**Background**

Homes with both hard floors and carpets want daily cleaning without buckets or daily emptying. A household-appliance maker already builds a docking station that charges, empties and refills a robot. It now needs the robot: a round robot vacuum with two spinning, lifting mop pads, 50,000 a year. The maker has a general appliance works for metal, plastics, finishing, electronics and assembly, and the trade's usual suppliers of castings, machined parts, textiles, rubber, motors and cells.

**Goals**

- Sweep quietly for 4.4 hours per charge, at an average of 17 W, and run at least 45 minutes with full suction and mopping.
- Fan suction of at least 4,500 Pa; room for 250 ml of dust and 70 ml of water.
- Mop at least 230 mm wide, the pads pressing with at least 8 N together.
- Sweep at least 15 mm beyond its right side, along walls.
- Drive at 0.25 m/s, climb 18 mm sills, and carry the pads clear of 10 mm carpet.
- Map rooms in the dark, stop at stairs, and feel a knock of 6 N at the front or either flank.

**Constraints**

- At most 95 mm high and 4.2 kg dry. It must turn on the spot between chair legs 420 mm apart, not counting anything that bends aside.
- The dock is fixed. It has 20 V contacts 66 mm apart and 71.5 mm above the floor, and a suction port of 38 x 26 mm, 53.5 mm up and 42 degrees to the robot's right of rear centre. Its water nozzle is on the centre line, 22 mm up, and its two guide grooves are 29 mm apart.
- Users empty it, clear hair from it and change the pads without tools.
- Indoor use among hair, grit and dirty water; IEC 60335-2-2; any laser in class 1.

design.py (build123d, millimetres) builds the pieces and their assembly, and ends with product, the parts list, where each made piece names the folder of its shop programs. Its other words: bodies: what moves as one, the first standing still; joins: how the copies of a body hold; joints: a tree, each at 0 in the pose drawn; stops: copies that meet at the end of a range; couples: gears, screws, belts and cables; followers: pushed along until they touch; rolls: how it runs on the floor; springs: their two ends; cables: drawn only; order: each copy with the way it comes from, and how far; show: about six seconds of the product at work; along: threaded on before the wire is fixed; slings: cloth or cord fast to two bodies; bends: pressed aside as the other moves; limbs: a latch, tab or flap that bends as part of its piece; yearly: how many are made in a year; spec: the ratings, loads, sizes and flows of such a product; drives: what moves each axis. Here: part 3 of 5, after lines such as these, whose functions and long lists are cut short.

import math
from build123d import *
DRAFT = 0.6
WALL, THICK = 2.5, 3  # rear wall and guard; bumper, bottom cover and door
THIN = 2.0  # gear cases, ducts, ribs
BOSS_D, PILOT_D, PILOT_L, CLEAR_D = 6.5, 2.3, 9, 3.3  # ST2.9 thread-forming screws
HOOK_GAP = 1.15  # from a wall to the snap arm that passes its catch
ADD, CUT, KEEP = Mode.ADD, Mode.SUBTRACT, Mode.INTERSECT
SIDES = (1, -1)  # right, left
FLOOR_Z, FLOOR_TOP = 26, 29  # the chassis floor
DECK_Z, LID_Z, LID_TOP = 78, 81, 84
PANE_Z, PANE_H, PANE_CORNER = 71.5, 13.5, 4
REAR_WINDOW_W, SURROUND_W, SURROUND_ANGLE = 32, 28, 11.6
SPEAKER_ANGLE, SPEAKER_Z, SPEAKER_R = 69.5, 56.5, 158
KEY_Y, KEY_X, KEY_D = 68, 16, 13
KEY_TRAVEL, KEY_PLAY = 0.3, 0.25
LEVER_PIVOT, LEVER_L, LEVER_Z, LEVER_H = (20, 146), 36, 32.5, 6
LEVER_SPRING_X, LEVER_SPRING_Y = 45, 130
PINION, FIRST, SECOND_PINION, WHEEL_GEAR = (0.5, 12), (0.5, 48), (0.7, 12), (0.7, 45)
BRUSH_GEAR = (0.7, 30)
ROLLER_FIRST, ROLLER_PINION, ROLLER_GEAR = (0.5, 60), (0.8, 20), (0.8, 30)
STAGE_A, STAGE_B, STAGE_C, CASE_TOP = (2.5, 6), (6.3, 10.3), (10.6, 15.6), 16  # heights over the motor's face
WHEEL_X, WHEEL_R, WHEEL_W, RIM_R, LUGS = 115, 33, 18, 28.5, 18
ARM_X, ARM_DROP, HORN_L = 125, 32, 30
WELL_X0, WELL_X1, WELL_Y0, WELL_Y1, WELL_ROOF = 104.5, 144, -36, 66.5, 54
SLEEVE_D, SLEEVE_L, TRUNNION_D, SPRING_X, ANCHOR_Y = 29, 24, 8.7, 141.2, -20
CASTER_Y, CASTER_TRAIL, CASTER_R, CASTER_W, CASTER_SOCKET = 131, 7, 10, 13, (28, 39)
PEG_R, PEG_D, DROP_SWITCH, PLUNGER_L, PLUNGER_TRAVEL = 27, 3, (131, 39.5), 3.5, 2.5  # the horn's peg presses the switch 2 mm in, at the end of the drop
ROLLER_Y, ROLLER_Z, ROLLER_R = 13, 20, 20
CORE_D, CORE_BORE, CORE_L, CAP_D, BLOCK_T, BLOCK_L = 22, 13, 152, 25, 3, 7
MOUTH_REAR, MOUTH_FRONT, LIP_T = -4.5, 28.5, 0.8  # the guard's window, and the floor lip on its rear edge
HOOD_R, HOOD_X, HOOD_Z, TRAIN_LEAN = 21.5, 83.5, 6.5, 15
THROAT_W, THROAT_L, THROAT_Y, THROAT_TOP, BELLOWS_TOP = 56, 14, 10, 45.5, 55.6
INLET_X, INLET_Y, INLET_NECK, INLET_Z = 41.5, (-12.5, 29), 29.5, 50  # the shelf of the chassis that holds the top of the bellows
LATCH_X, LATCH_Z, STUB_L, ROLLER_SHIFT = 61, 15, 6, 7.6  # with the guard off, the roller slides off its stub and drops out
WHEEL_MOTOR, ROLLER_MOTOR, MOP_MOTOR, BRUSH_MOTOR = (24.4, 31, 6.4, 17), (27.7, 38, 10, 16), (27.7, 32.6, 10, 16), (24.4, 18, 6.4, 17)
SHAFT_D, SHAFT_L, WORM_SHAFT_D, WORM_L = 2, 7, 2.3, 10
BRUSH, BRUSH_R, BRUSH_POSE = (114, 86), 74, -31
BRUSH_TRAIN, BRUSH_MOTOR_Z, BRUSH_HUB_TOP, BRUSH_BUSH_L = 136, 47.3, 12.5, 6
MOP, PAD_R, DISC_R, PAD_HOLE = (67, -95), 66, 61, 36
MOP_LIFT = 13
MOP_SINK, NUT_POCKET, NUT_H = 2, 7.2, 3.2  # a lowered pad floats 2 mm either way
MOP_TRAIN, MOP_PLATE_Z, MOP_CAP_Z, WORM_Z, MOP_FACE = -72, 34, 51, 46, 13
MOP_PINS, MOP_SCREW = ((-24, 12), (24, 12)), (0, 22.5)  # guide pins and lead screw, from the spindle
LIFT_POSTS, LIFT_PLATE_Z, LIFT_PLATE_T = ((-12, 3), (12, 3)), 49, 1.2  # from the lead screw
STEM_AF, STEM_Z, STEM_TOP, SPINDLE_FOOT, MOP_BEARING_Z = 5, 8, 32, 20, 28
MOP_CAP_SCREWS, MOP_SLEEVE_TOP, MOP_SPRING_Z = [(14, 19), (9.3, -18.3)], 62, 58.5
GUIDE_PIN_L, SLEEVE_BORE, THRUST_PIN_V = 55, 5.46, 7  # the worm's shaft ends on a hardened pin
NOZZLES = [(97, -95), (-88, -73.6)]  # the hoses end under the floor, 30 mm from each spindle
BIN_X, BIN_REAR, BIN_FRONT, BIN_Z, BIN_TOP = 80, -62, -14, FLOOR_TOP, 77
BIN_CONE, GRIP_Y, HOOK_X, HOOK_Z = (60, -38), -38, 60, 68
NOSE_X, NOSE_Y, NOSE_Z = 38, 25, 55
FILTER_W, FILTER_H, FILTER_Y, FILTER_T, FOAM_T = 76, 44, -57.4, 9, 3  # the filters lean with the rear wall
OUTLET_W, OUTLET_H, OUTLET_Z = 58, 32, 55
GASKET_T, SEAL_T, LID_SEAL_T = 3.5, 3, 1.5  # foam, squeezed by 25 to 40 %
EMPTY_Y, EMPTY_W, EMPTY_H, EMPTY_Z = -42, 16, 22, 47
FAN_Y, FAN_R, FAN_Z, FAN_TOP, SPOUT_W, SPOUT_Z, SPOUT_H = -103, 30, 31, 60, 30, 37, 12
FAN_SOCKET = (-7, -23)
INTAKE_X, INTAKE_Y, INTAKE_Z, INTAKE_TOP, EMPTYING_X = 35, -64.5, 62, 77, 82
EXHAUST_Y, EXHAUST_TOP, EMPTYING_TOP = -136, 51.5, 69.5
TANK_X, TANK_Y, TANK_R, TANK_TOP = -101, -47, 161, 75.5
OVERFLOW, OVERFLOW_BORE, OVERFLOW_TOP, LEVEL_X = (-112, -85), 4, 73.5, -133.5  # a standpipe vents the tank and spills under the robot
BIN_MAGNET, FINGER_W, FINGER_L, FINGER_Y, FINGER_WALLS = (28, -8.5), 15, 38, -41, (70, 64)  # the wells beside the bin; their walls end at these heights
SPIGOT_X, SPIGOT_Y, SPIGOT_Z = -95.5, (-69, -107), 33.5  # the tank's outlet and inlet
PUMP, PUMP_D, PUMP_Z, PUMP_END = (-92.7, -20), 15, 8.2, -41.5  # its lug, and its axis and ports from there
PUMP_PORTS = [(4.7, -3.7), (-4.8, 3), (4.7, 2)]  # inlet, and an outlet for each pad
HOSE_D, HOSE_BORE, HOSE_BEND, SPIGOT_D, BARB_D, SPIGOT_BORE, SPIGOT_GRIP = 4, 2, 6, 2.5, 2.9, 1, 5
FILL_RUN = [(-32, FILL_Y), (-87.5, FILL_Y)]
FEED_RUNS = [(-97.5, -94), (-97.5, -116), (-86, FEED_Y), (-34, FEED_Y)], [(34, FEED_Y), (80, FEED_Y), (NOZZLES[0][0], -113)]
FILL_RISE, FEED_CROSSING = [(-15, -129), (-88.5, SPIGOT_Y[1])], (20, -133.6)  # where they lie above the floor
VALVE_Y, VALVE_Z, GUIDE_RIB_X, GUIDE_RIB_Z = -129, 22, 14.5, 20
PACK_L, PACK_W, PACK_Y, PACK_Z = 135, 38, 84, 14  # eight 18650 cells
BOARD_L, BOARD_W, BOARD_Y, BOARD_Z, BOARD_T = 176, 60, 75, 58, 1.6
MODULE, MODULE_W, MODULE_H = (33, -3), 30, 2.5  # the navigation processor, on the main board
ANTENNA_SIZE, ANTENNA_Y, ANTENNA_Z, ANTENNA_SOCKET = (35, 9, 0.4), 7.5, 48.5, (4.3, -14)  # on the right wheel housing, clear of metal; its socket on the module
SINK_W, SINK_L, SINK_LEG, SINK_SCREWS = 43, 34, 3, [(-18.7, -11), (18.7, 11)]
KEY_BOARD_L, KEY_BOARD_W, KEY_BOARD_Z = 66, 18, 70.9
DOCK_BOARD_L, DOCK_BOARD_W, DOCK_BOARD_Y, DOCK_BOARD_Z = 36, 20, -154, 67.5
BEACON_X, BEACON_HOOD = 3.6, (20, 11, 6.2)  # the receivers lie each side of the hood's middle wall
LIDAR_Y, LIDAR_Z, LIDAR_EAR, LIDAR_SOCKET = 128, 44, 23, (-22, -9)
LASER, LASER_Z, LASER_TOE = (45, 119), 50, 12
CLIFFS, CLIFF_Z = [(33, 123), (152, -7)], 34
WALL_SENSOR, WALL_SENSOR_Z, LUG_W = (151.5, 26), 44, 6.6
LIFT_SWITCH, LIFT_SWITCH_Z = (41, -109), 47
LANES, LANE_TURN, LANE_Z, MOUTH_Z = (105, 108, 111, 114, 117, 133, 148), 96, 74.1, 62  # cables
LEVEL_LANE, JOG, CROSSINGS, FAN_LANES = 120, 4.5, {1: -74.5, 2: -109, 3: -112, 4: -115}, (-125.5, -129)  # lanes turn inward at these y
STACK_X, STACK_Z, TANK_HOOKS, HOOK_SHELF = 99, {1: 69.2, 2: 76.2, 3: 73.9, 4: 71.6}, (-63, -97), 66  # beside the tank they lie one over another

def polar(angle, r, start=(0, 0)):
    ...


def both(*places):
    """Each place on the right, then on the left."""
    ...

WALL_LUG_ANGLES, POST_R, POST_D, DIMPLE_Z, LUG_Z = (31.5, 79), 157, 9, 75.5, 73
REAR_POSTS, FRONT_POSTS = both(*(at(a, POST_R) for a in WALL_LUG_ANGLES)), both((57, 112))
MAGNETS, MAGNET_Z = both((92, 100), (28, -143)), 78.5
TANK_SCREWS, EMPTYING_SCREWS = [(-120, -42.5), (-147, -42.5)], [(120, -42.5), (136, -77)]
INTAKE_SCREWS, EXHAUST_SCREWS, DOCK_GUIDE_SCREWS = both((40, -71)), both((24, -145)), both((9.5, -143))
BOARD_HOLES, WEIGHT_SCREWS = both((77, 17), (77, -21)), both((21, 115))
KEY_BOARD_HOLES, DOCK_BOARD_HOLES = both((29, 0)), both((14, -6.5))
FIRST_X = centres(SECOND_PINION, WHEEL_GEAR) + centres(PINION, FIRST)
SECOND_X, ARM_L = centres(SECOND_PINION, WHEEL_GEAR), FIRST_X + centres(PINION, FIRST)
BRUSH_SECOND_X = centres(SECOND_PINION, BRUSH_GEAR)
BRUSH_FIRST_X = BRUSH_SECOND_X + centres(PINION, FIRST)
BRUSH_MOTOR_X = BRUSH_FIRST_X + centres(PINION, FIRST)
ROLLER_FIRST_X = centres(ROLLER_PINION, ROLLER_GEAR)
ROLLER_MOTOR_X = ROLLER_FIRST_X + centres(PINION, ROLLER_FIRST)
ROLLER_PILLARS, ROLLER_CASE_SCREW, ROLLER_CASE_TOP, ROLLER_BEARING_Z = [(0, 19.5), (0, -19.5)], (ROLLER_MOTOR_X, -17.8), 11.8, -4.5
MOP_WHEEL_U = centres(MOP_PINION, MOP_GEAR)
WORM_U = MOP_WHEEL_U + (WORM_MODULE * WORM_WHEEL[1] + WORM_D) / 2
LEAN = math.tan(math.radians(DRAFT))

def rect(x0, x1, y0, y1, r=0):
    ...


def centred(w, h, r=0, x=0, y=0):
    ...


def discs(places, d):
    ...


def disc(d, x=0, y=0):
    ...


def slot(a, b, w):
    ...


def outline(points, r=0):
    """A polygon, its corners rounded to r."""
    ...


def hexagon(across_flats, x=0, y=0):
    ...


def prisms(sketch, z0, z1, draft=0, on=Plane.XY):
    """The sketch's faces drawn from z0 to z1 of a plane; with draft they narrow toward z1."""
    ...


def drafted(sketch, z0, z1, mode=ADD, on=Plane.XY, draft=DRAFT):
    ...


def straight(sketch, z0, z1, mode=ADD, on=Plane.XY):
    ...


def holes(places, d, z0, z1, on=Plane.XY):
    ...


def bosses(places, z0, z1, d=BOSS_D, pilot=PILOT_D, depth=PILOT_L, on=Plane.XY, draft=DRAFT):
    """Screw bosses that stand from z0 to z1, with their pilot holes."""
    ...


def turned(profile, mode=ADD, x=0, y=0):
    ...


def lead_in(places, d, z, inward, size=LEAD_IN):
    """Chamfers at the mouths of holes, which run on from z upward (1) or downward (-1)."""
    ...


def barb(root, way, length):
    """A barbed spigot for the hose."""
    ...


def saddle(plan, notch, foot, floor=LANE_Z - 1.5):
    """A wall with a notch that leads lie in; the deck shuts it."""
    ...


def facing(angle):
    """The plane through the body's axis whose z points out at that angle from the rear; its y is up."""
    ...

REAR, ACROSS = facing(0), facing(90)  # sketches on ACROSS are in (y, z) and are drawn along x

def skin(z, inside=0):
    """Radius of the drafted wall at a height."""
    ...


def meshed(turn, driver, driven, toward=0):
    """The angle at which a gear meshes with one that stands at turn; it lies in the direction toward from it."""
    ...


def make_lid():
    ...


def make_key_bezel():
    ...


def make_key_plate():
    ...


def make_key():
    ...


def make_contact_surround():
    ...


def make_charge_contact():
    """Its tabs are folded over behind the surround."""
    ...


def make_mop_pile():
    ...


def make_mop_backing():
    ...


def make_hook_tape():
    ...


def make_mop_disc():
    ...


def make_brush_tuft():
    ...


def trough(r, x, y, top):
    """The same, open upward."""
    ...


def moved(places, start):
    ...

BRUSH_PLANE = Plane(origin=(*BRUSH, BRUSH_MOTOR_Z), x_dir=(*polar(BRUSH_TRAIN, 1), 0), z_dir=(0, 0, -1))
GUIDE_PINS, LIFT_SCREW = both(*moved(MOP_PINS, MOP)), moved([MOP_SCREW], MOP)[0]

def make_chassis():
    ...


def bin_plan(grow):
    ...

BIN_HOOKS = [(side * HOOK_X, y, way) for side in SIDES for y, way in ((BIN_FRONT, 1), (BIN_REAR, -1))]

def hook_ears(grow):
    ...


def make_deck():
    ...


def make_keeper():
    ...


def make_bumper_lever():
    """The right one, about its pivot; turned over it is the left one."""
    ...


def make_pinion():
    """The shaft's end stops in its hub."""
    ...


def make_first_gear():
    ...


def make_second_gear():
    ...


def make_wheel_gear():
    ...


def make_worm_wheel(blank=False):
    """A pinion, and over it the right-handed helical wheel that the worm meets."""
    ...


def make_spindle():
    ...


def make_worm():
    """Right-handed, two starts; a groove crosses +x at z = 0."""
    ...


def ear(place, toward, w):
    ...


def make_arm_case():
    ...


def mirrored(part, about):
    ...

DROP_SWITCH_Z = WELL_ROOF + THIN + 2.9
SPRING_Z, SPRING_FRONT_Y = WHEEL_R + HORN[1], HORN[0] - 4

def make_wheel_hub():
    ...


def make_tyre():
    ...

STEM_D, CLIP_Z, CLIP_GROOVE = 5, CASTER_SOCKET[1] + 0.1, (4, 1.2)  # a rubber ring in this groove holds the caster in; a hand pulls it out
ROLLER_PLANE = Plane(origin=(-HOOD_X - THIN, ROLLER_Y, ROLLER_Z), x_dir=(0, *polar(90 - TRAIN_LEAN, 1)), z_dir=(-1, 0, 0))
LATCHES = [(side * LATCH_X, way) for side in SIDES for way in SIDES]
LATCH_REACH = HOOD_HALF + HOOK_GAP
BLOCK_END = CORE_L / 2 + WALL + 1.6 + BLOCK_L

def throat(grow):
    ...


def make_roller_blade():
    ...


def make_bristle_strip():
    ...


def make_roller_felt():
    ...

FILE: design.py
def guard_window(x, way):
    y = ROLLER_Y + way * LATCH_REACH
    return rect(x - 5, x + 5, y, y - way * 1.2)


MOUTH_X = CORE_L / 2 + 3
LIP_L = 2 * MOUTH_X - 1.2


def lip_section():
    """(y, z) corners: a channel that hooks over the guard's rear rail, and a blade that leans forward on to the floor."""
    y, top, under, t = MOUTH_REAR, HOOD_Z, HOOD_Z - WALL, LIP_T
    return [(y - 3.2, under), (y - 3.2, under - t), (y + 0.4, under - t), (y + 5, 0), (y + 6, 0), (y + t, under), (y + t, top + t), (y - 3.2, top + t),
            (y - 3.2, top - 0.5), (y - 2, top - 0.5), (y - 2, top), (y, top), (y, under)]


def make_floor_lip():
    """It shuts the gap behind the roller and turns the dirt up into the hood."""
    with BuildPart() as lip:
        straight(outline(lip_section()), -LIP_L / 2, LIP_L / 2, on=ACROSS)
    return lip.part


def make_roller_guard():
    under, reach = HOOD_Z - WALL, LATCH_REACH
    with BuildPart() as guard:
        straight(rect(-HOOD_X - 1.5, BLOCK_END + 2.6, ROLLER_Y - reach - 1.4, ROLLER_Y + reach + 1.4, 2), under, HOOD_Z)
        chamfer(guard.edges().group_by(Axis.Z)[0], 0.8)
        straight(rect(-MOUTH_X, MOUTH_X, MOUTH_REAR, MOUTH_FRONT, 0.5), under, HOOD_Z, CUT)
        straight(rect(-MOUTH_X, MOUTH_X, MOUTH_REAR - 3.3, MOUTH_REAR - 1.9), HOOD_Z, HOOD_Z - 0.6, CUT)  # for the floor lip's bead
        straight(centred(WALL, 12, x=HOOD_X + 1.4, y=ROLLER_Y), HOOD_Z, ROLLER_Z - CAP_D / 2 - 0.05)  # these two trap the bearing block
        drafted(centred(THIN, 16, x=BLOCK_END + 0.2 + THIN / 2, y=ROLLER_Y), HOOD_Z, ROLLER_Z - 6)
        straight(discs(both(*((HOOD_X - 1.4, ROLLER_Y + way * 18) for way in SIDES)), 2.4), HOOD_Z, HOOD_Z + 2.5)  # pegs inside the hood's ends
        for x, way in LATCHES:
            snap_hook(ACROSS, x, ROLLER_Y + way * reach, -way, HOOD_Z, LATCH_Z + 0.05)
            straight(guard_window(x, way), under, HOOD_Z, CUT)
    return guard.part


BARB_RAMP = 0.6


def snap_hook(on, middle, face, way, root, catch, w=8):
    """An arm from root to catch with a barb of 0.8 that points that way from its face; its back slopes at 45 degrees, so that a pull frees it."""
    up = math.copysign(1, catch - root)
    profile = [(0, root), (-1.4, root), (-1.15, catch + 2.7 * up), (-0.3, catch + 2.7 * up), (0.8, catch + 0.9 * up), (0.8, catch + BARB_RAMP * up), (0.1, catch - 0.1 * up)]
    arm = prisms(outline([(face + way * a, z) for a, z in profile]), middle - w / 2, middle + w / 2, on=on)[0]
    x, y, _ = on.from_local_coords((face, 0, middle))
    add(arm & prisms(centred(w, w, 0, x, y), root, catch + 3 * up, DRAFT)[0])


CUFF_Z, BELLOWS_FLANGE_Z = THROAT_TOP - 1.8, INLET_Z + THIN


def round_throat(*rows):
    """A ruled body through the throat's outline at each (growth, height)."""
    with BuildPart() as body:
        loft([throat(grow).moved(Location((0, 0, z))) for grow, z in rows], ruled=True)
    return body.part


def bellows_room():
    return round_throat((THIN, CUFF_Z), (THIN, THROAT_TOP), (5.7, 47.5), (2.7, 49.7), (3.2, BELLOWS_FLANGE_Z + 1), (6, BELLOWS_TOP))


def make_bellows():
    """Its cuff is fast to the throat and its flange to the chassis; the fold between them takes the frame's travel. The bin's floor bends its lip down."""
    with BuildPart() as bellows:
        straight(throat(8.8), BELLOWS_FLANGE_Z, BELLOWS_FLANGE_Z + 1)
        add(round_throat((3.2, CUFF_Z), (3.2, THROAT_TOP - 0.4), (7, 47.2), (7, 47.8), (3.9, 50.1), (4.5, BELLOWS_FLANGE_Z + 1), (7.3, BELLOWS_TOP)))
        add(bellows_room(), mode=CUT)
    return bellows.part


# ======================================================================== mop drives, lowered, x toward the worm

def in_train(place):
    return polar(math.degrees(math.atan2(place[1], place[0])) - MOP_TRAIN, math.hypot(*place))


def mop_plan(inside):
    i, face = inside, -MOP_FACE + THIN + 0.15
    box = [(5, 11.7 - i), (5, face + i), *([(15, face + i), (15, face - 2)] if i else []), (WORM_U + 13 - i, face - i), (WORM_U + 13 - i, -5 - 0.4 * i),
           (WORM_U + 7 - i, 1 - 0.4 * i), (WORM_U + 7 - i, 8.7 - 0.4 * i), (WORM_U + 4 - 0.4 * i, 11.7 - i)]
    return disc(33 - 2 * i) + outline(box)


NUT_PLACE, NUT_TOP, THRUST_PIN = in_train(MOP_SCREW), MOP_PLATE_Z - THIN, (WORM_U, THRUST_PIN_V)
NUT_FLOOR = NUT_TOP - NUT_POCKET


def nut_slot():
    """A nut ISO 4032 M4 slides in from the side; its end play lets the spring press the pad down."""
    x, y = NUT_PLACE
    plan = outline([(x + 4.25, y), (x + 2.1, y + 3.6), (x - 8, y + 3.75), (x - 8, y - 3.75), (x + 2.1, y - 3.6)])
    return prisms(plan, NUT_FLOOR - 1, NUT_TOP)[0] & prisms(rect(y - 5, y + 5, NUT_FLOOR - 0.15, MOP_PLATE_Z + 1), x - 8, x + 5, DRAFT, ACROSS)[0]


def make_right_mop_case(cored=False):
    z0, z1 = MOP_PLATE_Z, MOP_PLATE_Z + THIN
    pins, nut = [in_train(p) for p in MOP_PINS], NUT_PLACE
    flag_x = LIFT_SWITCH[0] - MOP[0]
    flag = rect(flag_x - 0.8, flag_x + 0.8, LIFT_SWITCH[1] - MOP[1] + 9.5, MOP_PINS[0][1] - 2.2).rotate(Axis.Z, -MOP_TRAIN)
    wall = outline([(-MOP_FACE, z1), *((THIN - MOP_FACE + (WORM_Z - z) * LEAN, z) for z in (z1, MOP_CAP_Z)), (-MOP_FACE, MOP_CAP_Z)])  # the motor's seat is upright
    with BuildPart() as case:
        plate = mop_plan(0) + rect(14.5, WORM_U + 13.5, -MOP_FACE, -8) + flag
        for place in pins + MOP_CAP_SCREWS:
            plate += slot((place[0] / 2, place[1] / 2), place, 8 if place in pins else 7)
        straight(plate, z0, z1)
        add(prisms(wall, 0, 50, on=ACROSS)[0] & prisms(rect(14.5, WORM_U + 13.5, -20, 0), z1, MOP_CAP_Z, 1)[0])
        for u, r in ((0, MOP_MOTOR[2] / 2 + 0.05), (MOP_MOTOR[3] / 2, 1.35), (-MOP_MOTOR[3] / 2, 1.35)):
            straight(trough(r, WORM_U + u, WORM_Z, MOP_CAP_Z + 1), MOP_FACE - THIN - 0.2, MOP_FACE, CUT, REAR)
        drafted(flag, z1, z1 + 4)
        drafted(discs(pins, 8), z1, MOP_SLEEVE_TOP)
        if cored:  # as moulded; the long guides are then drilled parallel
            for end in (z0, MOP_SLEEVE_TOP):
                drafted(discs(pins, SLEEVE_BORE - 0.3), end, (z0 + MOP_SLEEVE_TOP) / 2, CUT)
        else:
            holes(pins, SLEEVE_BORE, z0, MOP_SLEEVE_TOP)
        lead_in(pins, SLEEVE_BORE, z0, 1)
        lead_in(pins, SLEEVE_BORE, MOP_SLEEVE_TOP, -1)
        bosses(MOP_CAP_SCREWS, z1, MOP_CAP_Z, depth=15, draft=1)
        drafted(disc(23), z0, 26)
        straight(slot((0, 0), nut, 11.6), z0, NUT_TOP)
        drafted(disc(20), 26, 20.5)
        holes([(0, 0)], 18.96, MOP_BEARING_Z, z1)  # bearing 6800
        lead_in([(0, 0)], 18.96, z1, -1)
        holes([(0, 0)], 14.4, 25, MOP_BEARING_Z)
        holes([(0, 0)], 15.96, 20.5, 25)  # lip seal, against its shoulder
        lead_in([(0, 0)], 15.96, 20.5, 1)
        drafted(disc(11.6, *nut), NUT_TOP, NUT_FLOOR - 1.5)
        add(nut_slot(), mode=CUT)
        holes([nut], 4.6, NUT_FLOOR - 1.5, z1)
        straight(disc(6.4, MOP_WHEEL_U, 0), z0 - 2.8, z1 + 0.4)
        holes([(MOP_WHEEL_U, 0)], 2.98, z0 - 2, z1 + 1)
        lead_in([(MOP_WHEEL_U, 0)], 2.98, z1 + 0.4, -1, 0.3)
        drafted(disc(5.6, *THRUST_PIN), z1, WORM_Z - 4)
        holes([THRUST_PIN], 2.98, z1, WORM_Z)
        lead_in([THRUST_PIN], 2.98, WORM_Z - 4, -1, 0.3)
    return case.part


def make_right_mop_cap():
    z0, z1 = MOP_CAP_Z, MOP_CAP_Z + THIN
    with BuildPart() as cap:
        plate = mop_plan(0)
        for place in MOP_CAP_SCREWS:
            plate += slot((place[0] / 2, place[1] / 2), place, 7)
        straight(plate, z0, z1)
        drafted(mop_plan(0), z0, MOP_PLATE_Z + THIN)
        drafted(mop_plan(THIN - 0.3), MOP_PLATE_Z + THIN, z0, CUT)
        drafted(disc(23), z1, MOP_SPRING_Z)
        straight(disc(18.5) - disc(15.5), MOP_SPRING_Z, MOP_SPRING_Z + 1.5)
        holes([(0, 0)], 18.98, z0, z0 + 5.2)  # bearing 6800, with end play
        lead_in([(0, 0)], 18.98, z0, 1)
        holes([(0, 0)], 16, z0 + 5.2, z0 + 5.8)
        drafted(disc(6.4, MOP_WHEEL_U, 0), z0, WORM_Z - 0.3)
        holes([(MOP_WHEEL_U, 0)], 3.05, WORM_Z - 1, z0)
        lead_in([(MOP_WHEEL_U, 0)], 3.05, WORM_Z - 0.3, 1, 0.3)
        straight(disc(6.8, *THRUST_PIN), z0, WORM_Z + 3.7)
        holes([THRUST_PIN], 3.1, WORM_Z, z0 + 1.1)
        lead_in([THRUST_PIN], 3.1, WORM_Z + 3.7, 1, 0.3)
        holes(MOP_CAP_SCREWS, CLEAR_D, z0, z1)
    return cap.part


def make_left_mop_case(cored=False):
    return mirrored(make_right_mop_case(cored), Plane.XZ)


def make_left_mop_cap():
    return mirrored(make_right_mop_cap(), Plane.XZ)


def make_mop_stem():
    with BuildPart() as stem:
        straight(hexagon(STEM_AF), 0, STEM_TOP - STEM_Z)
    return stem.part


LIFT_PLATE, LIFT_MOTOR_SCREWS = (-16, 16, -5, 7), both((4.5, 0))


def make_lift_plate():
    with BuildPart() as plate:
        straight(rect(*LIFT_PLATE, 1.5), 0, LIFT_PLATE_T)
        for places, d in (([(0, 0)], 4.2), (LIFT_MOTOR_SCREWS, 1.8), (LIFT_POSTS, CLEAR_D)):
            holes(places, d, 0, LIFT_PLATE_T)
    return plate.part


# ======================================================================== bin, ducts and tank

def bin_room(inside):
    wings, nose = bin_plan(-inside)
    return prisms(wings, BIN_TOP, BIN_Z + inside, DRAFT) + prisms(nose, BIN_TOP, NOSE_Z + inside, DRAFT)


MESH_Y = FILTER_Y + FILTER_T + FOAM_T


def make_dust_bin():
    floor, x = BIN_Z + THIN, FILTER_W / 2 + 0.1
    with BuildPart() as tub:
        add(bin_room(0))
        for a, b, _ in BIN_HOOKS:
            drafted(centred(10, THIN, 0, a, b), BIN_TOP, HOOK_Z)
        add(bin_room(THIN), mode=CUT)
        for (a, b), play in zip(both(BIN_CONE), (0.05, 0.5)):  # the left socket is oval
            for d, height, mode in ((12.5, 6.3, ADD), (8.2, 4.3, CUT)):
                drafted(slot((a - play, b), (a + play, b), d), BIN_Z, BIN_Z + height, mode, draft=20)
        for side in SIDES:  # the filters' slot
            y = MESH_Y + THIN + 0.05
            rail = [(x, BIN_REAR + 1), (x + 2.2, BIN_REAR + 1), (x + 2.2, y + 2.2), (x - 3, y + 2.2), (x - 3, y), (x, y)]
            drafted(outline([(side * a, b) for a, b in rail]), floor, DECK_Z - 3)
        straight(throat(0), NOSE_Z, NOSE_Z + THIN, CUT)
        straight(disc(9.4, *BIN_MAGNET), NOSE_Z + THIN, NOSE_Z + THIN + 1.8)
        holes([BIN_MAGNET], 6.1, NOSE_Z, NOSE_Z + 2)
        straight(centred(OUTLET_W, OUTLET_H, 3, y=OUTLET_Z), -BIN_REAR - 4, -BIN_REAR + 1, CUT, REAR)
        straight(centred(EMPTY_W, EMPTY_H, 3, EMPTY_Y, EMPTY_Z), BIN_X - 4, BIN_X + 1, CUT, ACROSS)
    return tub.part


def lid_window(x, y, way):
    return rect(x - 5, x + 5, y, y + way * HOOK_GAP)


def bin_rim(grow):
    wings, nose = bin_plan(grow)
    return wings + nose


def make_bin_lid():
    top, front, over = LID_Z - 0.4, MESH_Y + THIN + 0.05 - FILTER_H * LEAN, BIN_Z + THIN + FILTER_H + 0.25
    keeper = outline([(FILTER_Y + 1, DECK_Z), (FILTER_Y + 1.1, over), (front, over), (front + 0.05, over - 2), (front + 1.2, over - 4), (front + 2.6, over - 4), (front + 2.8, DECK_Z)])
    with BuildPart() as lid:
        straight(bin_rim(0) + hook_ears(0) + centred(2 * BIN_X + 6, 20, 2, y=GRIP_Y), DECK_Z, top)
        straight(bin_rim(-THIN - 0.2) - bin_rim(-THIN - 1.4), DECK_Z, DECK_Z - 2.5)
        straight(bin_plan(-THIN - 1.4)[0] - rect(-40, 40, BIN_REAR, GRIP_Y - 2), DECK_Z, top - 1.4, CUT)  # room for 6 ml more, beside and before the filters
        for x, y, way in BIN_HOOKS:
            snap_hook(ACROSS, x, y + way * HOOK_GAP, -way, DECK_Z, HOOK_Z - 0.05)
            straight(lid_window(x, y, way), DECK_Z, top, CUT)
        for side in SIDES:  # these hold the filters down, and back against their gasket
            add(prisms(keeper, -40, 40, on=ACROSS)[0] & prisms(centred(1.6, 200, x=side * 18), DECK_Z, over - 5, DRAFT)[0])
    return lid.part


def sheet_piece(sketch, t):
    with BuildPart() as piece:
        straight(sketch, 0, t)
    return piece.part


def make_mesh_frame():
    windows = [centred(16, 18, 1, (i - 1.5) * 18, (k - 0.5) * 20) for i in range(4) for k in range(2)]
    return sheet_piece(centred(FILTER_W, FILTER_H, 1) - windows, THIN - 0.3)


def make_mesh():
    return sheet_piece(centred(FILTER_W - 1, FILTER_H - 1, 1), 0.3)


def make_foam_filter():
    return sheet_piece(centred(FILTER_W, FILTER_H, 1), FOAM_T)


def make_inlet_flap():
    return sheet_piece(centred(THROAT_W + 6, THROAT_L + 8, 3), 1)


def make_emptying_flap():
    return sheet_piece(centred(EMPTY_W + 4, EMPTY_H + 8, 3), 1)


def make_intake_gasket():
    return sheet_piece(centred(2 * INTAKE_X - 1, OUTLET_H + 11, 2) - centred(OUTLET_W + 3, OUTLET_H + 3, 2), GASKET_T)


def make_lid_gasket():
    return sheet_piece(bin_rim(0) - bin_rim(-THIN), LID_SEAL_T)


def make_filter_gasket():
    return sheet_piece(centred(FILTER_W, FILTER_H, 1) - centred(FILTER_W - 9, FILTER_H - 8, 1), SEAL_T)


def make_emptying_gasket():
    return sheet_piece(centred(EMPTY_W + 15, EMPTY_H + 18, 2) - centred(EMPTY_W + 7, EMPTY_H + 10, 2), GASKET_T)


def make_fan_ring():
    return sheet_piece(disc(40) - disc(30), SEAL_T)


def intake_room():
    x, y, low = INTAKE_X - THIN, -INTAKE_Y, OUTLET_Z - OUTLET_H / 2 - 3.5
    over_fan = prisms(rect(-x, x, INTAKE_Z + THIN - 0.3, INTAKE_TOP - THIN + 0.3), y, -FAN_Y + 17, DRAFT, REAR)[0] & prisms(rect(-x - 0.2, x + 0.2, FAN_Y - 17, 0, 10), 0, 90)[0]
    return [over_fan, *prisms(rect(-x, x, low, INTAKE_TOP - THIN + 0.3), y - 0.5, y + 6.3, DRAFT, REAR)]


def make_intake_duct():
    x, low = INTAKE_X, OUTLET_Z - OUTLET_H / 2 - 5.5
    with BuildPart() as duct:
        drafted(rect(-x, x, FAN_Y - 19.2, INTAKE_Y + 15, 12), INTAKE_Z, INTAKE_TOP)
        drafted(rect(-x, x, INTAKE_Y - 8.4, INTAKE_Y + 1), INTAKE_Z, low)
        straight(outline([(-150, 0), (INTAKE_Y + INTAKE_TOP * LEAN, 0), (INTAKE_Y, INTAKE_TOP), (-150, INTAKE_TOP)]), -60, 60, KEEP, ACROSS)  # parallel to the bin
        for place in INTAKE_SCREWS:
            straight(ear(place, (place[0] * 0.8, place[1]), 8.6), INTAKE_Z, INTAKE_Z + THIN)
        for side in SIDES:
            saddle(rect(side * 19, side * 21, FAN_LANES[1] - 3.6, FAN_Y - 18), rect(side * 18, side * 22, FAN_LANES[1] - 1.7, FAN_LANES[0] + 1.7), INTAKE_Z)
        add(intake_room(), mode=CUT)
        bars = [centred(1.6, 40, x=5.6 * k, y=FAN_Y) for k in (-1.5, -0.5, 0.5, 1.5)]  # gaps of 4 keep a child's finger from the impeller
        straight((disc(29, 0, FAN_Y) & centred(26.4, 40, y=FAN_Y)) - bars, INTAKE_Z, INTAKE_Z + 4, CUT)
        holes(INTAKE_SCREWS, 5.5, INTAKE_Z, INTAKE_Z + THIN)
    return duct.part


def exhaust_room(grow):
    """The fan's spout blows into a box, and on along the rear wall to all open holes."""
    x, i = SPOUT_W / 2 + 2 + grow, THIN - grow
    crescent = (disc(340) - disc(2 * (154.8 + i))) & rect(-57 - grow, 57 + grow, -180, -100)
    return prisms(rect(-x, x, -166, EXHAUST_Y - i) + crescent, FLOOR_TOP, EXHAUST_TOP - i, DRAFT)[0]


def spout_notch():
    return prisms(centred(SPOUT_W + 0.8, 6, y=EXHAUST_Y - 1), FLOOR_TOP, SPOUT_Z + SPOUT_H + 0.1, DRAFT)[0]


def make_exhaust_duct():
    with BuildPart() as duct:
        add(exhaust_room(THIN))
        for place in EXHAUST_SCREWS:
            straight(ear(place, (place[0] * 0.7, place[1]), 7), FLOOR_TOP, FLOOR_TOP + THIN)
        drafted(disc(2 * skin(FLOOR_TOP, WALL + 0.2)), FLOOR_TOP, EXHAUST_TOP, KEEP)
        add([exhaust_room(0), spout_notch()], mode=CUT)
        holes(EXHAUST_SCREWS, CLEAR_D, FLOOR_TOP, FLOOR_TOP + THIN)
    return duct.part


def emptying_room(grow):
    """From the bin's right end, round the wheel housing, to the port."""
    i = THIN - grow
    plan = [(EMPTYING_X + i, -24 - i), (EMPTYING_X + i, -62 + 0.9 * i), (103 + i, -80 + 0.45 * i), (103 + i, -108 - 0.25 * i), (86 + 1.15 * i, -139.4), (110, -145 - i),
            (133 - i, -115), (127 - i, -95), (131 - i, -64 - 0.45 * i), (101.5 - i, -39.5 - 0.45 * i), (101.5 - i, -24 - i)]
    return prisms(outline(plan), FLOOR_TOP, EMPTYING_TOP - i, DRAFT)[0]


def emptying_mouth():
    return prisms(centred(8, EMPTY_W + 8, x=EMPTYING_X, y=EMPTY_Y), FLOOR_TOP, EMPTY_Z + EMPTY_H / 2 + 7.5, DRAFT)[0]

def make_emptying_duct():
    with BuildPart() as duct:
        add(emptying_room(THIN))
        for place in EMPTYING_SCREWS:
            straight(ear(place, (place[0] - 8, place[1] - 10 * (place[1] > -60)), 7), FLOOR_TOP, FLOOR_TOP + THIN)
        drafted(disc(2 * skin(FLOOR_TOP, WALL + 1.4)), FLOOR_TOP, EMPTYING_TOP, KEEP)
        add([emptying_room(0), emptying_mouth()], mode=CUT)
        holes(EMPTYING_SCREWS, CLEAR_D, FLOOR_TOP, FLOOR_TOP + THIN)
        for y, k in ((-56, 1), (-95, 2)):
            x0, x1 = LANES[k] - JOG - 1.4, LANES[4] - JOG + 1.4
            saddle(rect(x0 - 1.5, x1 + 1.5, y - 0.8, y + 0.8), rect(x0, x1, y - 2, y + 2), EMPTYING_TOP)
    return duct.part


def tank_plan(inside):
    return rect(-170, TANK_X - inside, -114 + inside, TANK_Y - inside) & disc(2 * (TANK_R - inside))


def make_tank():
    """It holds 83 ml up to the standpipe's rim."""
    floor, middle = FLOOR_TOP + THIN, (FLOOR_TOP + OVERFLOW_TOP) / 2
    with BuildPart() as tank:
        drafted(tank_plan(0), FLOOR_TOP, TANK_TOP)
        for x, y in TANK_SCREWS:
            straight(ear((x, y), (x, y - 4), 7), FLOOR_TOP, floor)
        for y in SPIGOT_Y:
            barb((TANK_X - 1, y, SPIGOT_Z), (1, 0, 0), SPIGOT_X - TANK_X + 1)
        for y in TANK_HOOKS:  # the harness lies in these
            straight(rect(TANK_X - 1, 3.7 - STACK_X, y - 2.5, y + 2.5), HOOK_SHELF, HOOK_SHELF + 1.6)
            drafted(rect(2 - STACK_X, 3.7 - STACK_X, y - 2.5, y + 2.5), HOOK_SHELF + 1.6, DECK_Z - 0.4)
        drafted(tank_plan(THIN + 0.1), TANK_TOP, floor, CUT)
        drafted(disc(OVERFLOW_BORE + 3.8, *OVERFLOW), floor, OVERFLOW_TOP)
        drafted(disc(OVERFLOW_BORE + 3.4, *OVERFLOW), FLOOR_TOP, FLOOR_Z - 1)
        drafted(disc(OVERFLOW_BORE + 2 * (middle - FLOOR_Z + 1) * LEAN, *OVERFLOW), FLOOR_Z - 1, middle, CUT)
        drafted(disc(OVERFLOW_BORE + 2 * (OVERFLOW_TOP - middle) * LEAN, *OVERFLOW), OVERFLOW_TOP, middle, CUT)
        holes([(y, SPIGOT_Z) for y in SPIGOT_Y], SPIGOT_BORE, TANK_X - 4, SPIGOT_X, ACROSS)
        holes(TANK_SCREWS, CLEAR_D, FLOOR_TOP, floor)
    return tank.part


def make_tank_lid():
    with BuildPart() as lid:
        straight(tank_plan(0.5), TANK_TOP, TANK_TOP + THIN)
        straight(tank_plan(THIN + 0.2) - tank_plan(THIN + 1.4), TANK_TOP, TANK_TOP - 1.5)
    return lid.part


# ======================================================================== boards

BOARD_CORNER = 14
BOARD_OUTLINE = [(-BOARD_L / 2, -BOARD_W / 2), (BOARD_L / 2, -BOARD_W / 2), (BOARD_L / 2, BOARD_W / 2 - 8), (BOARD_L / 2 - BOARD_CORNER, BOARD_W / 2),
                 (-BOARD_L / 2 + BOARD_CORNER, BOARD_W / 2), (-BOARD_L / 2, BOARD_W / 2 - 8)]


def make_main_board():
    return sheet_piece(outline(BOARD_OUTLINE) - discs(BOARD_HOLES, 3.2) - discs(moved(SINK_SCREWS, MODULE), 2.7), BOARD_T)


def sink_section():
    """(x, z) corners of the extrusion: a leg at each side, a base and nine fins."""
    half, leg, base = SINK_W / 2, MODULE_W / 2 + 1, SINK_LEG + WALL
    fins = [corner for k in range(4, -5, -1) for corner in ((3.6 * k + 0.8, base), (3.6 * k + 0.8, base + 3.3), (3.6 * k - 0.8, base + 3.3), (3.6 * k - 0.8, base))]
    return [(-half, 0), (-leg, 0), (-leg, SINK_LEG), (leg, SINK_LEG), (leg, 0), (half, 0), (half, base), *fins, (-half, base)]


def make_heat_sink():
    with BuildPart() as sink:
        straight(outline(sink_section()), -SINK_L / 2, SINK_L / 2, on=REAR)
        holes(SINK_SCREWS, 2.5, 0, SINK_LEG + WALL)  # M2.5
    return sink.part


def make_key_board():
    return sheet_piece(centred(KEY_BOARD_L, KEY_BOARD_W) - discs(KEY_BOARD_HOLES, 2.7), BOARD_T)


def make_dock_board():
    return sheet_piece(centred(DOCK_BOARD_L, DOCK_BOARD_W) - discs(DOCK_BOARD_HOLES, 2.7), BOARD_T)


def make_beacon_hood():
    """Its middle wall shades each receiver from the other's side."""
    w, h, depth = BEACON_HOOD
    with BuildPart() as hood:
        drafted(centred(w, h, 1) - [rect(side * 0.7, side * (w / 2 - 1.3), 1.3 - h / 2, h / 2 - 1.3) for side in SIDES], 0, depth)
    return hood.part


# ======================================================================== springs and bought parts

# Springs: (wire, outside, active coils, free length, fitted length)
WHEEL_SPRING = (0.6, 5.6, 42, 33, round(SPRING_FRONT_Y - ANCHOR_Y, 1))  # 6.9 N at the tyre, 5.1 when dropped: a stronger one would take load off the pads
MOP_SPRING = (0.75, 15, 3, 28, DECK_Z - MOP_SPRING_Z - MOP_LIFT)  # with the drive's weight, 5 N on each pad; 8 N when raised
LEVER_SPRING = (0.45, 5, 9, 19, LEVER_PIVOT[1] - 1 - LEVER_SPRING_Y)  # the two hold the bumper out with 2.7 N


def coil(wire, outer, coils, free, fitted):
    return sheet_piece(disc(outer) - disc(outer - 2 * wire), fitted)


def make_wheel_spring():
    return coil(*WHEEL_SPRING)


def make_mop_spring():
    return coil(*MOP_SPRING)


def make_lever_spring():
    return coil(*LEVER_SPRING)


def turned_piece(profile):
    with BuildPart() as piece:
        turned(profile)
    return piece.part


def make_screw(d, length, head_d, head_h, point):
    """A pan-head screw with a cross recess."""
    with BuildPart() as screw:
        turned([(0, -length), (d * (0.1 if point > 1 else 0.38), -length), (d / 2, point - length), (d / 2, 0), (head_d / 2, 0), (head_d / 2, head_h * 0.55), (head_d * 0.32, head_h), (0, head_h)])
        straight(centred(d * 0.9, d * 0.2) + centred(d * 0.2, d * 0.9), head_h * 0.45, head_h, CUT)
    return screw.part


def make_pin(d, length):
    c = d / 10
    return turned_piece([(0, 0), (d / 2 - c, 0), (d / 2, c), (d / 2, length - c), (d / 2 - c, length), (0, length)])


def knurl(d, z0, z1):
    straight(disc(d + 1) - outline([polar(15 * k, d / 2 - (0.12 if k % 2 else 0.002)) for k in range(24)]), z0, z1, CUT)


def make_knurled_pin(d, length, knurl_l):
    with BuildPart() as pin:
        add(make_pin(d, length))
        knurl(d, d / 10 + 0.1, knurl_l)
    return pin.part


def make_ring(bore, outer, width):
    return sheet_piece(disc(outer) - disc(bore), width)


def make_outer_ring(shield, outer, width):
    """A ball bearing's outer ring with its recessed seals."""
    land = outer / 2 - 1.2
    return turned_piece([(shield / 2, 0.3), (land, 0.3), (land, 0), (outer / 2, 0), (outer / 2, width), (land, width), (land, width - 0.3), (shield / 2, width - 0.3)])


def make_nut():
    return sheet_piece(hexagon(7) - disc(4), NUT_H)


def make_grip_ring():
    with BuildPart() as ring:
        Torus(CLIP_GROOVE[0] / 2 + 0.5, 0.5)
    return ring.part


def make_motor(motor, shaft, encoder=False):
    """A brushed motor: its face lies on z = 0, its screws on the y axis."""
    d, length, boss, pitch = motor
    with BuildPart() as can:
        turned([(0, 2), (boss / 2, 2), (boss / 2, 0), (d / 2, 0, 0.8), (d / 2, 4 - length), (d / 2 - 0.4, 4 - length), (d / 2 - 0.4, -length), (4, -length), (4, -length - 2), (0, -length - 2)])
        holes([(0, 0)], shaft + 0.04, -6, 2)
        holes([(0, s * pitch / 2) for s in SIDES], 2.5, -4, 0)
        if encoder:
            straight(disc(d - 2), -length - 1, -length - 2.6)
            straight(disc(13), -length - 2.6, -length - 5.5)
            straight(centred(4, 13, x=d / 2 - 4), -length, -length - 6)
        else:
            straight(centred(3.4, 2.8, x=d / 3), -length, -length - 3.5)  # two-pole socket
    return can.part


def make_shaft(d, length):
    return turned_piece([(0, -5.9), (d / 2, -5.9), (d / 2, length - 0.2), (d / 2 - 0.2, length), (0, length)])


def make_worm_shaft():
    """Its domed end bears on the thrust pin."""
    r, end = WORM_SHAFT_D / 2, MOP_FACE + THRUST_PIN_V - 1.55
    return turned_piece([(0, -5.9), (r, -5.9), (r, end, 0.9), (0, end)])


def make_knurled_shaft():
    with BuildPart() as shaft:
        add(make_shaft(SHAFT_D, SHAFT_L))
        knurl(SHAFT_D, STAGE_A[0] + 0.5, STAGE_A[1] - 0.5)
    return shaft.part


def make_lift_motor():
    """N20 gear motor with its encoder; its face lies on z = 0."""
    with BuildPart() as motor:
        straight(centred(12, 10), 0, -9)
        straight(disc(12) & centred(13, 10), -9, -24)
        straight(rect(-6, 6, -6, 10.5), -24, -25.6)  # encoder board, magnet and six-pole socket
        straight(disc(7.7), -25.6, -29)
        straight(rect(-5.5, 5.5, 6, 10.5), -24, -20.6)
        holes([(0, 0)], 4.04, 0, -4)
        holes(LIFT_MOTOR_SCREWS, 1.6, 0, -2.5)
    return motor.part


LEAD_SCREW_L = 26


def make_lead_screw():
    return turned_piece([(0, -3.9), (2, -3.9), (2, LEAD_SCREW_L - 0.4), (1.6, LEAD_SCREW_L), (0, LEAD_SCREW_L)])


def make_fan_housing():
    r, z0, z1 = FAN_R, SPOUT_Z, FAN_TOP - 3
    with BuildPart() as fan:
        turned([(0, FAN_Z), (20, FAN_Z), (20, z0), (r, z0, 2), (r, z1, 4), (19, z1), (19, FAN_TOP), (0, FAN_TOP)])
        straight(centred(SPOUT_W, SPOUT_H, y=z0 + SPOUT_H / 2), 10, FAN_Y - EXHAUST_Y + 4, on=REAR)
        turned([(0, z0 + 1.5), (r - 1.5, z0 + 1.5), (r - 1.5, z1 - 1.5, 3), (14, z1 - 1.5), (14, FAN_TOP), (0, FAN_TOP)], CUT)
        straight(centred(SPOUT_W - 3, SPOUT_H - 3, y=z0 + SPOUT_H / 2), 10, 50, CUT, REAR)
        holes([(0, 0)], 3.04, FAN_Z + 2, z0 + 2)
        straight(centred(10, 4, 0, *FAN_SOCKET), z1 - 1, FAN_TOP)  # socket of its driver
    return fan.part


def make_impeller():
    z0, z1 = SPOUT_Z + 3, FAN_TOP - 6
    with BuildPart() as impeller:
        turned([(0, FAN_Z + 2.1), (1.5, FAN_Z + 2.1), (1.5, z0), (24, z0), (24, z0 + 1.2), (6, z0 + 1.2), (3, z0 + 8), (0, z0 + 8)])
        blade = outline([polar(0, 11), polar(-22, 17), polar(-48, 23.6), polar(-43, 23.8), polar(-17, 17.4), polar(6, 11.2)])
        add([prisms(blade.rotate(Axis.Z, 40 * k), z0 + 1, z1 - 1)[0] for k in range(9)])
        straight(disc(48) - disc(27), z1 - 1, z1)
    return impeller.part


def make_lidar_base():
    with BuildPart() as base:
        straight(centred(38, 38, 8), 0, 14)
        straight(slot((-LIDAR_EAR, 0), (LIDAR_EAR, 0), 7), 0, THIN)
        straight(centred(7, 9, 0, *LIDAR_SOCKET), 0, 6)
        holes(both((LIDAR_EAR, 0)), CLEAR_D, 0, THIN)
        holes([(0, 0)], 10.1, 8, 14)
    return base.part


def make_lidar_head():
    with BuildPart() as head:
        turned([(0, 8.1), (5, 8.1), (5, 14.5), (17.5, 14.5), (17.5, 31, 2), (0, 31)])
        holes([(-6, 23), (6, 23)], 8, 13, 20, facing(180))  # emitter and receiver
    return head.part


def lugged(body, z0, z1):
    """A small sensor with a screw lug at the origin."""
    straight(body, z0, z1)
    straight(slot((0, 0), (0, 5), LUG_W), 0, THIN)
    holes([(0, 0)], CLEAR_D, 0, THIN)


def make_line_laser():
    with BuildPart() as laser:
        lugged(rect(-5, 5, 4, 17, 1), 0, 10)
        straight(disc(8, 0, 5), 17, 21, on=facing(180))
    return laser.part


def make_cliff_sensor(ahead=1):
    """Its emitter and receiver slant by 45 degrees, forward (1) or back (-1)."""
    with BuildPart() as sensor:
        lugged(rect(-3.5, 3.5, 4, 20, 1), 20 - CLIFF_Z, THIN)
        for y in (8, 16):
            holes([(0, 0)], 4, -1.5, 3, Plane(origin=(0, y, 20 - CLIFF_Z), z_dir=(0, ahead, -1)))
    return sensor.part


def make_wall_sensor():
    with BuildPart() as sensor:
        lugged(rect(-3.4, 3.4, 4.5, 15, 0.5), 0, 13)
        holes([(10, 3.5), (10, 9.5)], 4.5, 2.6, 4, ACROSS)
    return sensor.part


def make_optical_switch():
    with BuildPart() as switch:
        lugged(rect(-6.2, 6.2, 4, 14.5) - rect(-2.3, 2.3, 8.6, 15), 0, 5)
    return switch.part


def make_level_sensor():
    """A strip that senses through the tank's wall, which lies on y = 0."""
    with BuildPart() as sensor:
        straight(rect(-5, 5, 0, 1.6), 0, 40)
        straight(rect(-4, 4, 1.6, 5.6), 35, 39.5)
    return sensor.part


def make_bin_sensor():
    return sheet_piece(centred(12, 6, 0.5), 3)


def make_drop_plunger():
    return turned_piece([(0, -PLUNGER_L), (1, -PLUNGER_L, 0.8), (1, 1), (1.5, 1), (1.5, 2), (0, 2)])


def make_drop_switch():
    """Its plunger points to -z, and trips 1 mm in."""
    with BuildPart() as switch:
        straight(centred(5.8, 12.8), 0, 6.5)
        holes([(0, 0)], 2.06, 0, 1)
        holes([(0, 0)], 3.1, 1, 2 + PLUNGER_TRAVEL)
        for pin in (-5, 0, 5):
            straight(centred(1.2, 0.5, y=pin), 6.5, 9.5)
    return switch.part


def make_key_switch():
    with BuildPart() as switch:
        straight(centred(6, 6), 0, 3.5)
        holes([(0, 0)], 3.6, 2.5 - KEY_TRAVEL, 3.5)
    return switch.part


def make_processor_module():
    with BuildPart() as module:
        straight(centred(MODULE_W, MODULE_W), 0, 1)
        straight(centred(MODULE_W - 4, MODULE_W - 4, 1), 1, MODULE_H)
        straight(centred(2, 2, 0, *ANTENNA_SOCKET), 1, 2.2)  # MHF4, plugged before the heat sink goes on
    return module.part


def make_antenna():
    """A flexible strip; its lead is soldered on in the middle."""
    length, width, t = ANTENNA_SIZE
    with BuildPart() as antenna:
        straight(centred(length, width, 1), 0, t)
        straight(centred(5, 2.4, 1), t, t + 1.4)
    return antenna.part


def make_thermal_pad():
    return sheet_piece(centred(MODULE_W - 6, MODULE_W - 6), SINK_LEG - MODULE_H + 0.1)


def make_speaker():
    return turned_piece([(0, -0.8), (12, -0.3), (12, 0), (14, 0), (14, -2), (11, -2.8), (6.75, -2.8), (6.75, -5), (0, -5)])


def make_pump():
    with BuildPart() as pump:
        ports, face = moved(PUMP_PORTS, (0, PUMP_Z)), -PUMP_END - SPIGOT_GRIP - 0.5
        straight(disc(PUMP_D, 0, PUMP_Z), 4, 23, on=REAR)
        straight(disc(PUMP_D + 1, 0, PUMP_Z), 23, face, on=REAR)
        for x, z in ports:
            barb((x, -face, z), (0, -1, 0), -PUMP_END - face)
        holes(ports, SPIGOT_BORE, face - 2, -PUMP_END, REAR)
        holes([(0, PUMP_Z)], PUMP_D - 1.5, face - 5, face - 2, REAR)
        straight(slot((0, 0), (0, -6), 6.6), 0, THIN)
        holes([(0, 0)], CLEAR_D, 0, THIN)
    return pump.part


def make_refill_valve():
    """Its mouth faces the dock; its elbow rises through the chassis floor."""
    z = FLOOR_TOP + 4
    with BuildPart() as valve:
        straight(disc(6.9, 0, VALVE_Z), -VALVE_Y - 3, 146, on=REAR)
        holes([(0, VALVE_Z)], 4, 140, 146, REAR)
        straight(disc(4.4, 0, VALVE_Y), VALVE_Z, z + 2)
        barb((0, VALVE_Y, z), (-1, 0, 0), 8)
        holes([(0, VALVE_Z)], 2, -VALVE_Y - 1.5, 140, REAR)
        holes([(0, VALVE_Y)], 1.8, VALVE_Z, z + 1)
        holes([(VALVE_Y, z)], SPIGOT_BORE, 0, -8, ACROSS)
    return valve.part


def hose(*corners):
    with BuildPart() as tube:
        with BuildLine() as way:
            FilletPolyline(*corners, radius=HOSE_BEND)
        with BuildSketch(Plane(origin=corners[0], z_dir=Vector(corners[1]) - Vector(corners[0]))):
            Circle(HOSE_D / 2)
            Circle(HOSE_BORE / 2, mode=CUT)
        sweep(path=way.line)
    return tube.part


# Water: the dock fills the tank through the check valve until the level sensor says full; the pump draws from the tank and drips onto both pads.
PUMP_MOUTHS = [(PUMP[0] + x, PUMP[1] + PUMP_END + SPIGOT_GRIP, FLOOR_TOP + PUMP_Z + z) for x, z in PUMP_PORTS]
HOSE_Z, NOZZLE_Z = FLOOR_Z + HOSE_D / 2 + 0.02, FLOOR_Z - 1


def make_fill_hose():
    z, (first, last) = FLOOR_TOP + 4, FILL_RISE
    return hose((SPIGOT_GRIP - 8, VALVE_Y, z), (*first, z), *((a, b, HOSE_Z) for a, b in FILL_RUN), (*last, SPIGOT_Z), (SPIGOT_X - SPIGOT_GRIP, SPIGOT_Y[1], SPIGOT_Z))


def make_suction_hose():
    return hose((SPIGOT_X - SPIGOT_GRIP, SPIGOT_Y[0], SPIGOT_Z), (PUMP_MOUTHS[0][0], SPIGOT_Y[0], SPIGOT_Z), PUMP_MOUTHS[0])


def make_right_hose():
    """It runs along the tank, and behind both mop spindles and the fan."""
    (x, y, z), over = PUMP_MOUTHS[1], FLOOR_TOP + HOSE_D / 2 + 0.02
    left, right = ([(a, b, HOSE_Z) for a, b in run] for run in FEED_RUNS)
    crossing = [(side * FEED_CROSSING[0], FEED_CROSSING[1], over) for side in SIDES[::-1]]
    return hose((x, y, z), (x, y - 17, z), *left, *crossing, *right, (*right[-1][:2], 44), (*NOZZLES[0], 44), (*NOZZLES[0], NOZZLE_Z))


def make_left_hose():
    return hose(PUMP_MOUTHS[2], (*NOZZLES[1], PUMP_MOUTHS[2][2]), (*NOZZLES[1], NOZZLE_Z))


def make_hepa_filter():
    with BuildPart() as cassette:
        straight(centred(FILTER_W, FILTER_H, 1), 0, FILTER_T)
        pitch, reach = 4, FILTER_W / 2 - 4
        for z, way, start in ((0, 1, -reach), (FILTER_T, -1, -reach + pitch / 2)):  # pleats
            folds = [outline([(x - 1.5, z), (x + 1.5, z), (x, z + way * 7)]) for x in (start + pitch * k for k in range(17))]
            add([prisms(fold, -FILTER_H / 2 + 3, FILTER_H / 2 - 3, on=REAR)[0] for fold in folds], mode=CUT)
    return cassette.part


def make_battery():
    with BuildPart() as pack:
        straight(centred(PACK_W, PACK_W, 9.4, y=PACK_W / 2), -PACK_L / 2, PACK_L / 2, on=ACROSS)
    return pack.part


# ======================================================================== places

def stand(places, z, turn=0):
    return [Location((x, y, z), (0, 0, turn)) for x, y in places]


def hang(places, z):
    """Upside down: screws that go in from below."""
    return [Location((x, y, z), (180, 0, 0)) for x, y in places]


def within(frames, places):
    return [frame * place for frame in frames for place in places]


def train(turn, last):
    """Angles at which the second gear, the first gear and the motor's pinion mesh behind a last gear."""
    second = meshed(turn, last, SECOND_PINION)
    first = meshed(second, FIRST, PINION)
    return second, first, meshed(first, FIRST, PINION)


def motor_screws(motor, x=0):
    return stand([(x, side * motor[3] / 2) for side in SIDES], THIN)


ARMS = [Plane(origin=(side * ARM_X, 0, WHEEL_R), x_dir=(0, 1, 0), z_dir=(side, 0, 0)).location for side in SIDES]
WHEELS = within(ARMS, [Pos(0, 0, WHEEL_X - ARM_X)])
BRUSH_BOX, ROLLER_BOX = BRUSH_PLANE.location, ROLLER_PLANE.location
BRUSH_TURN = BRUSH_TRAIN - BRUSH_POSE
TRAINS = [(arm, (SECOND_X, FIRST_X, ARM_L), train(0, WHEEL_GEAR)) for arm in ARMS] + [(BRUSH_BOX, (BRUSH_SECOND_X, BRUSH_FIRST_X, BRUSH_MOTOR_X), train(BRUSH_TURN, BRUSH_GEAR))]
SECOND_GEARS, FIRST_GEARS, PINIONS = ([box * Pos(x[k], 0, z) * Rot(0, 0, turn[k]) for box, x, turn in TRAINS] for k, z in enumerate((STAGE_B[0], STAGE_A[0], STAGE_A[0])))
ROLLER_TURN = meshed(0, ROLLER_GEAR, ROLLER_PINION)
ROLLER_CLUSTER = ROLLER_BOX * Pos(ROLLER_FIRST_X, 0, STAGE_A[0]) * Rot(0, 0, ROLLER_TURN)
PINIONS.append(ROLLER_BOX * Pos(ROLLER_MOTOR_X, 0, STAGE_A[0]) * Rot(0, 0, meshed(ROLLER_TURN, ROLLER_FIRST, PINION)))
ROLLER = ROLLER_BOX * Pos(0, 0, -HOOD_X - THIN)  # its middle; z points to the drive
ROLLER_ENDS = [ROLLER * Pos(0, 0, CORE_L / 2), ROLLER * Pos(0, 0, -CORE_L / 2) * Rot(180, 0, 0)]
BRUSH_AXIS = Pos(*BRUSH) * Rot(0, 0, BRUSH_POSE)
MOPS = [Pos(side * MOP[0], MOP[1], MOP_LIFT) * Rot(0, 0, 90 + side * (MOP_TRAIN - 90)) for side in SIDES]
MOP_MOTORS = [mop * Plane(origin=(WORM_U, -side * MOP_FACE, WORM_Z), x_dir=(0, 0, 1), z_dir=(0, side, 0)).location for mop, side in zip(MOPS, SIDES)]
WORMS = [mop * Plane(origin=(WORM_U, 0, WORM_Z), x_dir=(-1, 0, 0), z_dir=(0, -side, 0)).location for mop, side in zip(MOPS, SIDES)]
LIFT_PLATES = stand(both(LIFT_SCREW), LIFT_PLATE_Z)
LIFT_MOTORS = hang(both(LIFT_SCREW), LIFT_PLATE_Z + LIFT_PLATE_T)
LEVERS = [Pos(side * LEVER_PIVOT[0], LEVER_PIVOT[1], LEVER_Z) * Rot(0, 90 - 90 * side, 0) for side in SIDES]
PANES = [Rot(0, 0, side * SURROUND_ANGLE) * Pos(0, 0, PANE_Z) * Rot(0, 90 - 90 * side, 0) for side in SIDES]
DOCK_BOARD = Plane(origin=(0, DOCK_BOARD_Y + BOARD_T, DOCK_BOARD_Z), x_dir=(1, 0, 0), z_dir=(0, -1, 0)).location
FILTER = Pos(0, FILTER_Y, BIN_Z + THIN + 0.04) * Rot(DRAFT, 0, 0) * Plane(origin=(0, 0, FILTER_H / 2), x_dir=(-1, 0, 0), z_dir=(0, 1, 0)).location
PROCESSOR = Pos(MODULE[0], BOARD_Y + MODULE[1], BOARD_Z + BOARD_T)
ANTENNA = Pos(WELL_X0 - THIN, ANTENNA_Y, FLOOR_TOP) * Rot(0, DRAFT, 0) * Pos(0, 0, ANTENNA_Z - FLOOR_TOP) * facing(-90).location
SPEAKER = facing(SPEAKER_ANGLE).location * Pos(0, SPEAKER_Z, SPEAKER_R)
CASTER, CASTER_AXLE = Pos(0, CASTER_Y), ACROSS.location * Pos(CASTER_Y - CASTER_TRAIL, CASTER_R)
LASERS = [Location((side * LASER[0], LASER[1], LASER_Z), (0, 0, side * LASER_TOE)) for side in SIDES]
EMPTYING_FLAP = Pos(BIN_X + (EMPTY_Z + 2 - BIN_TOP) * LEAN, EMPTY_Y, EMPTY_Z + 2) * Rot(0, DRAFT, 0) * ACROSS.location
DROP_SWITCHES = [Plane(origin=(x, y, DROP_SWITCH_Z), x_dir=(0, 0, 1), z_dir=(0, -1, 0)).location for x, y in both(DROP_SWITCH)]
INLET_FLAP = Pos(0, THROAT_Y + 1.5, NOSE_Z + THIN)
LEVEL_SENSOR = Pos(LEVEL_X, TANK_Y, FLOOR_TOP) * Rot(DRAFT, 0, 0) * Pos(0, 0, 5.5)


if __name__ == "__main__":
    screw, small_screw = make_screw(2.9, 9.5, 5.5, 2.4, 2.3), make_screw(2.2, 6.5, 4.2, 1.8, 1.8)
    motor_screw, tiny_screw = make_screw(2.5, 5, 5, 2.1, 0.3), make_screw(1.6, 3, 3.2, 1.3, 0.2)
    surround, contact, key, keeper, lever = make_contact_surround(), make_charge_contact(), make_key(), make_keeper(), make_bumper_lever()
    pinion, first_gear, second_gear, wheel_gear = make_pinion(), make_first_gear(), make_second_gear(), make_wheel_gear()
    arm_case, wheel_hub, tyre, wheel_motor, shaft = make_arm_case(), make_wheel_hub(), make_tyre(), make_motor(WHEEL_MOTOR, SHAFT_D, True), make_knurled_shaft()
    inner_688, outer_688, inner_6800, outer_6800 = make_ring(8, 10.6, 5), make_outer_ring(10.7, 16, 5), make_ring(10, 12.9, 5), make_outer_ring(13, 19, 5)
    blade, bristles, tuft, felt, fan_ring = make_roller_blade(), make_bristle_strip(), make_brush_tuft(), make_roller_felt(), make_fan_ring()
    worm, worm_wheel, spindle, mop_motor, mop_shaft = make_worm(), make_worm_wheel(), make_spindle(), make_motor(MOP_MOTOR, WORM_SHAFT_D), make_worm_shaft()
    mop_disc, mop_stem, tape, backing, pile = make_mop_disc(), make_mop_stem(), make_hook_tape(), make_mop_backing(), make_mop_pile()
    lift_plate, lift_motor, lead_screw, optical_switch, cliff_sensor = make_lift_plate(), make_lift_motor(), make_lead_screw(), make_optical_switch(), make_cliff_sensor()
    bearing_688 = [*within(ARMS, [Pos(0, 0, -5)]), ROLLER_BOX * Pos(0, 0, ROLLER_BEARING_Z)]
    bearing_6800 = within(MOPS, [Pos(0, 0, MOP_BEARING_Z), Pos(0, 0, MOP_CAP_Z)])
    cap_screws = [mop * Pos(u, side * v, MOP_CAP_Z + THIN) for mop, side in zip(MOPS, SIDES) for u, v in MOP_CAP_SCREWS]
    ear_top = FLOOR_TOP + THIN
    assembly = Compound(children=[
        Location() * make_chassis(),  # Chassis-1
        Location() * make_deck(),  # Deck-1
        *[p * make_screw(2.9, 13, 5.5, 2.4, 2.3) for p in stand(REAR_POSTS + FRONT_POSTS, DIMPLE_Z + WALL) + stand(INTAKE_SCREWS, INTAKE_Z + THIN + WALL)],  # Deck screw
        Location() * make_lid(),  # Lid-1
        *[p * make_pin(6, 2) for p in stand(MAGNETS, MAGNET_Z)],  # Lid magnet
        *[p * keeper for p in stand(MAGNETS, MAGNET_Z - 1)],  # Keeper
        Pos(0, KEY_Y) * make_key_bezel(),  # Key bezel-1
        Pos(0, KEY_Y) * make_key_plate(),  # Key plate-1
        *[p * key for p in stand(both((KEY_X, KEY_Y)), 0)],  # Key
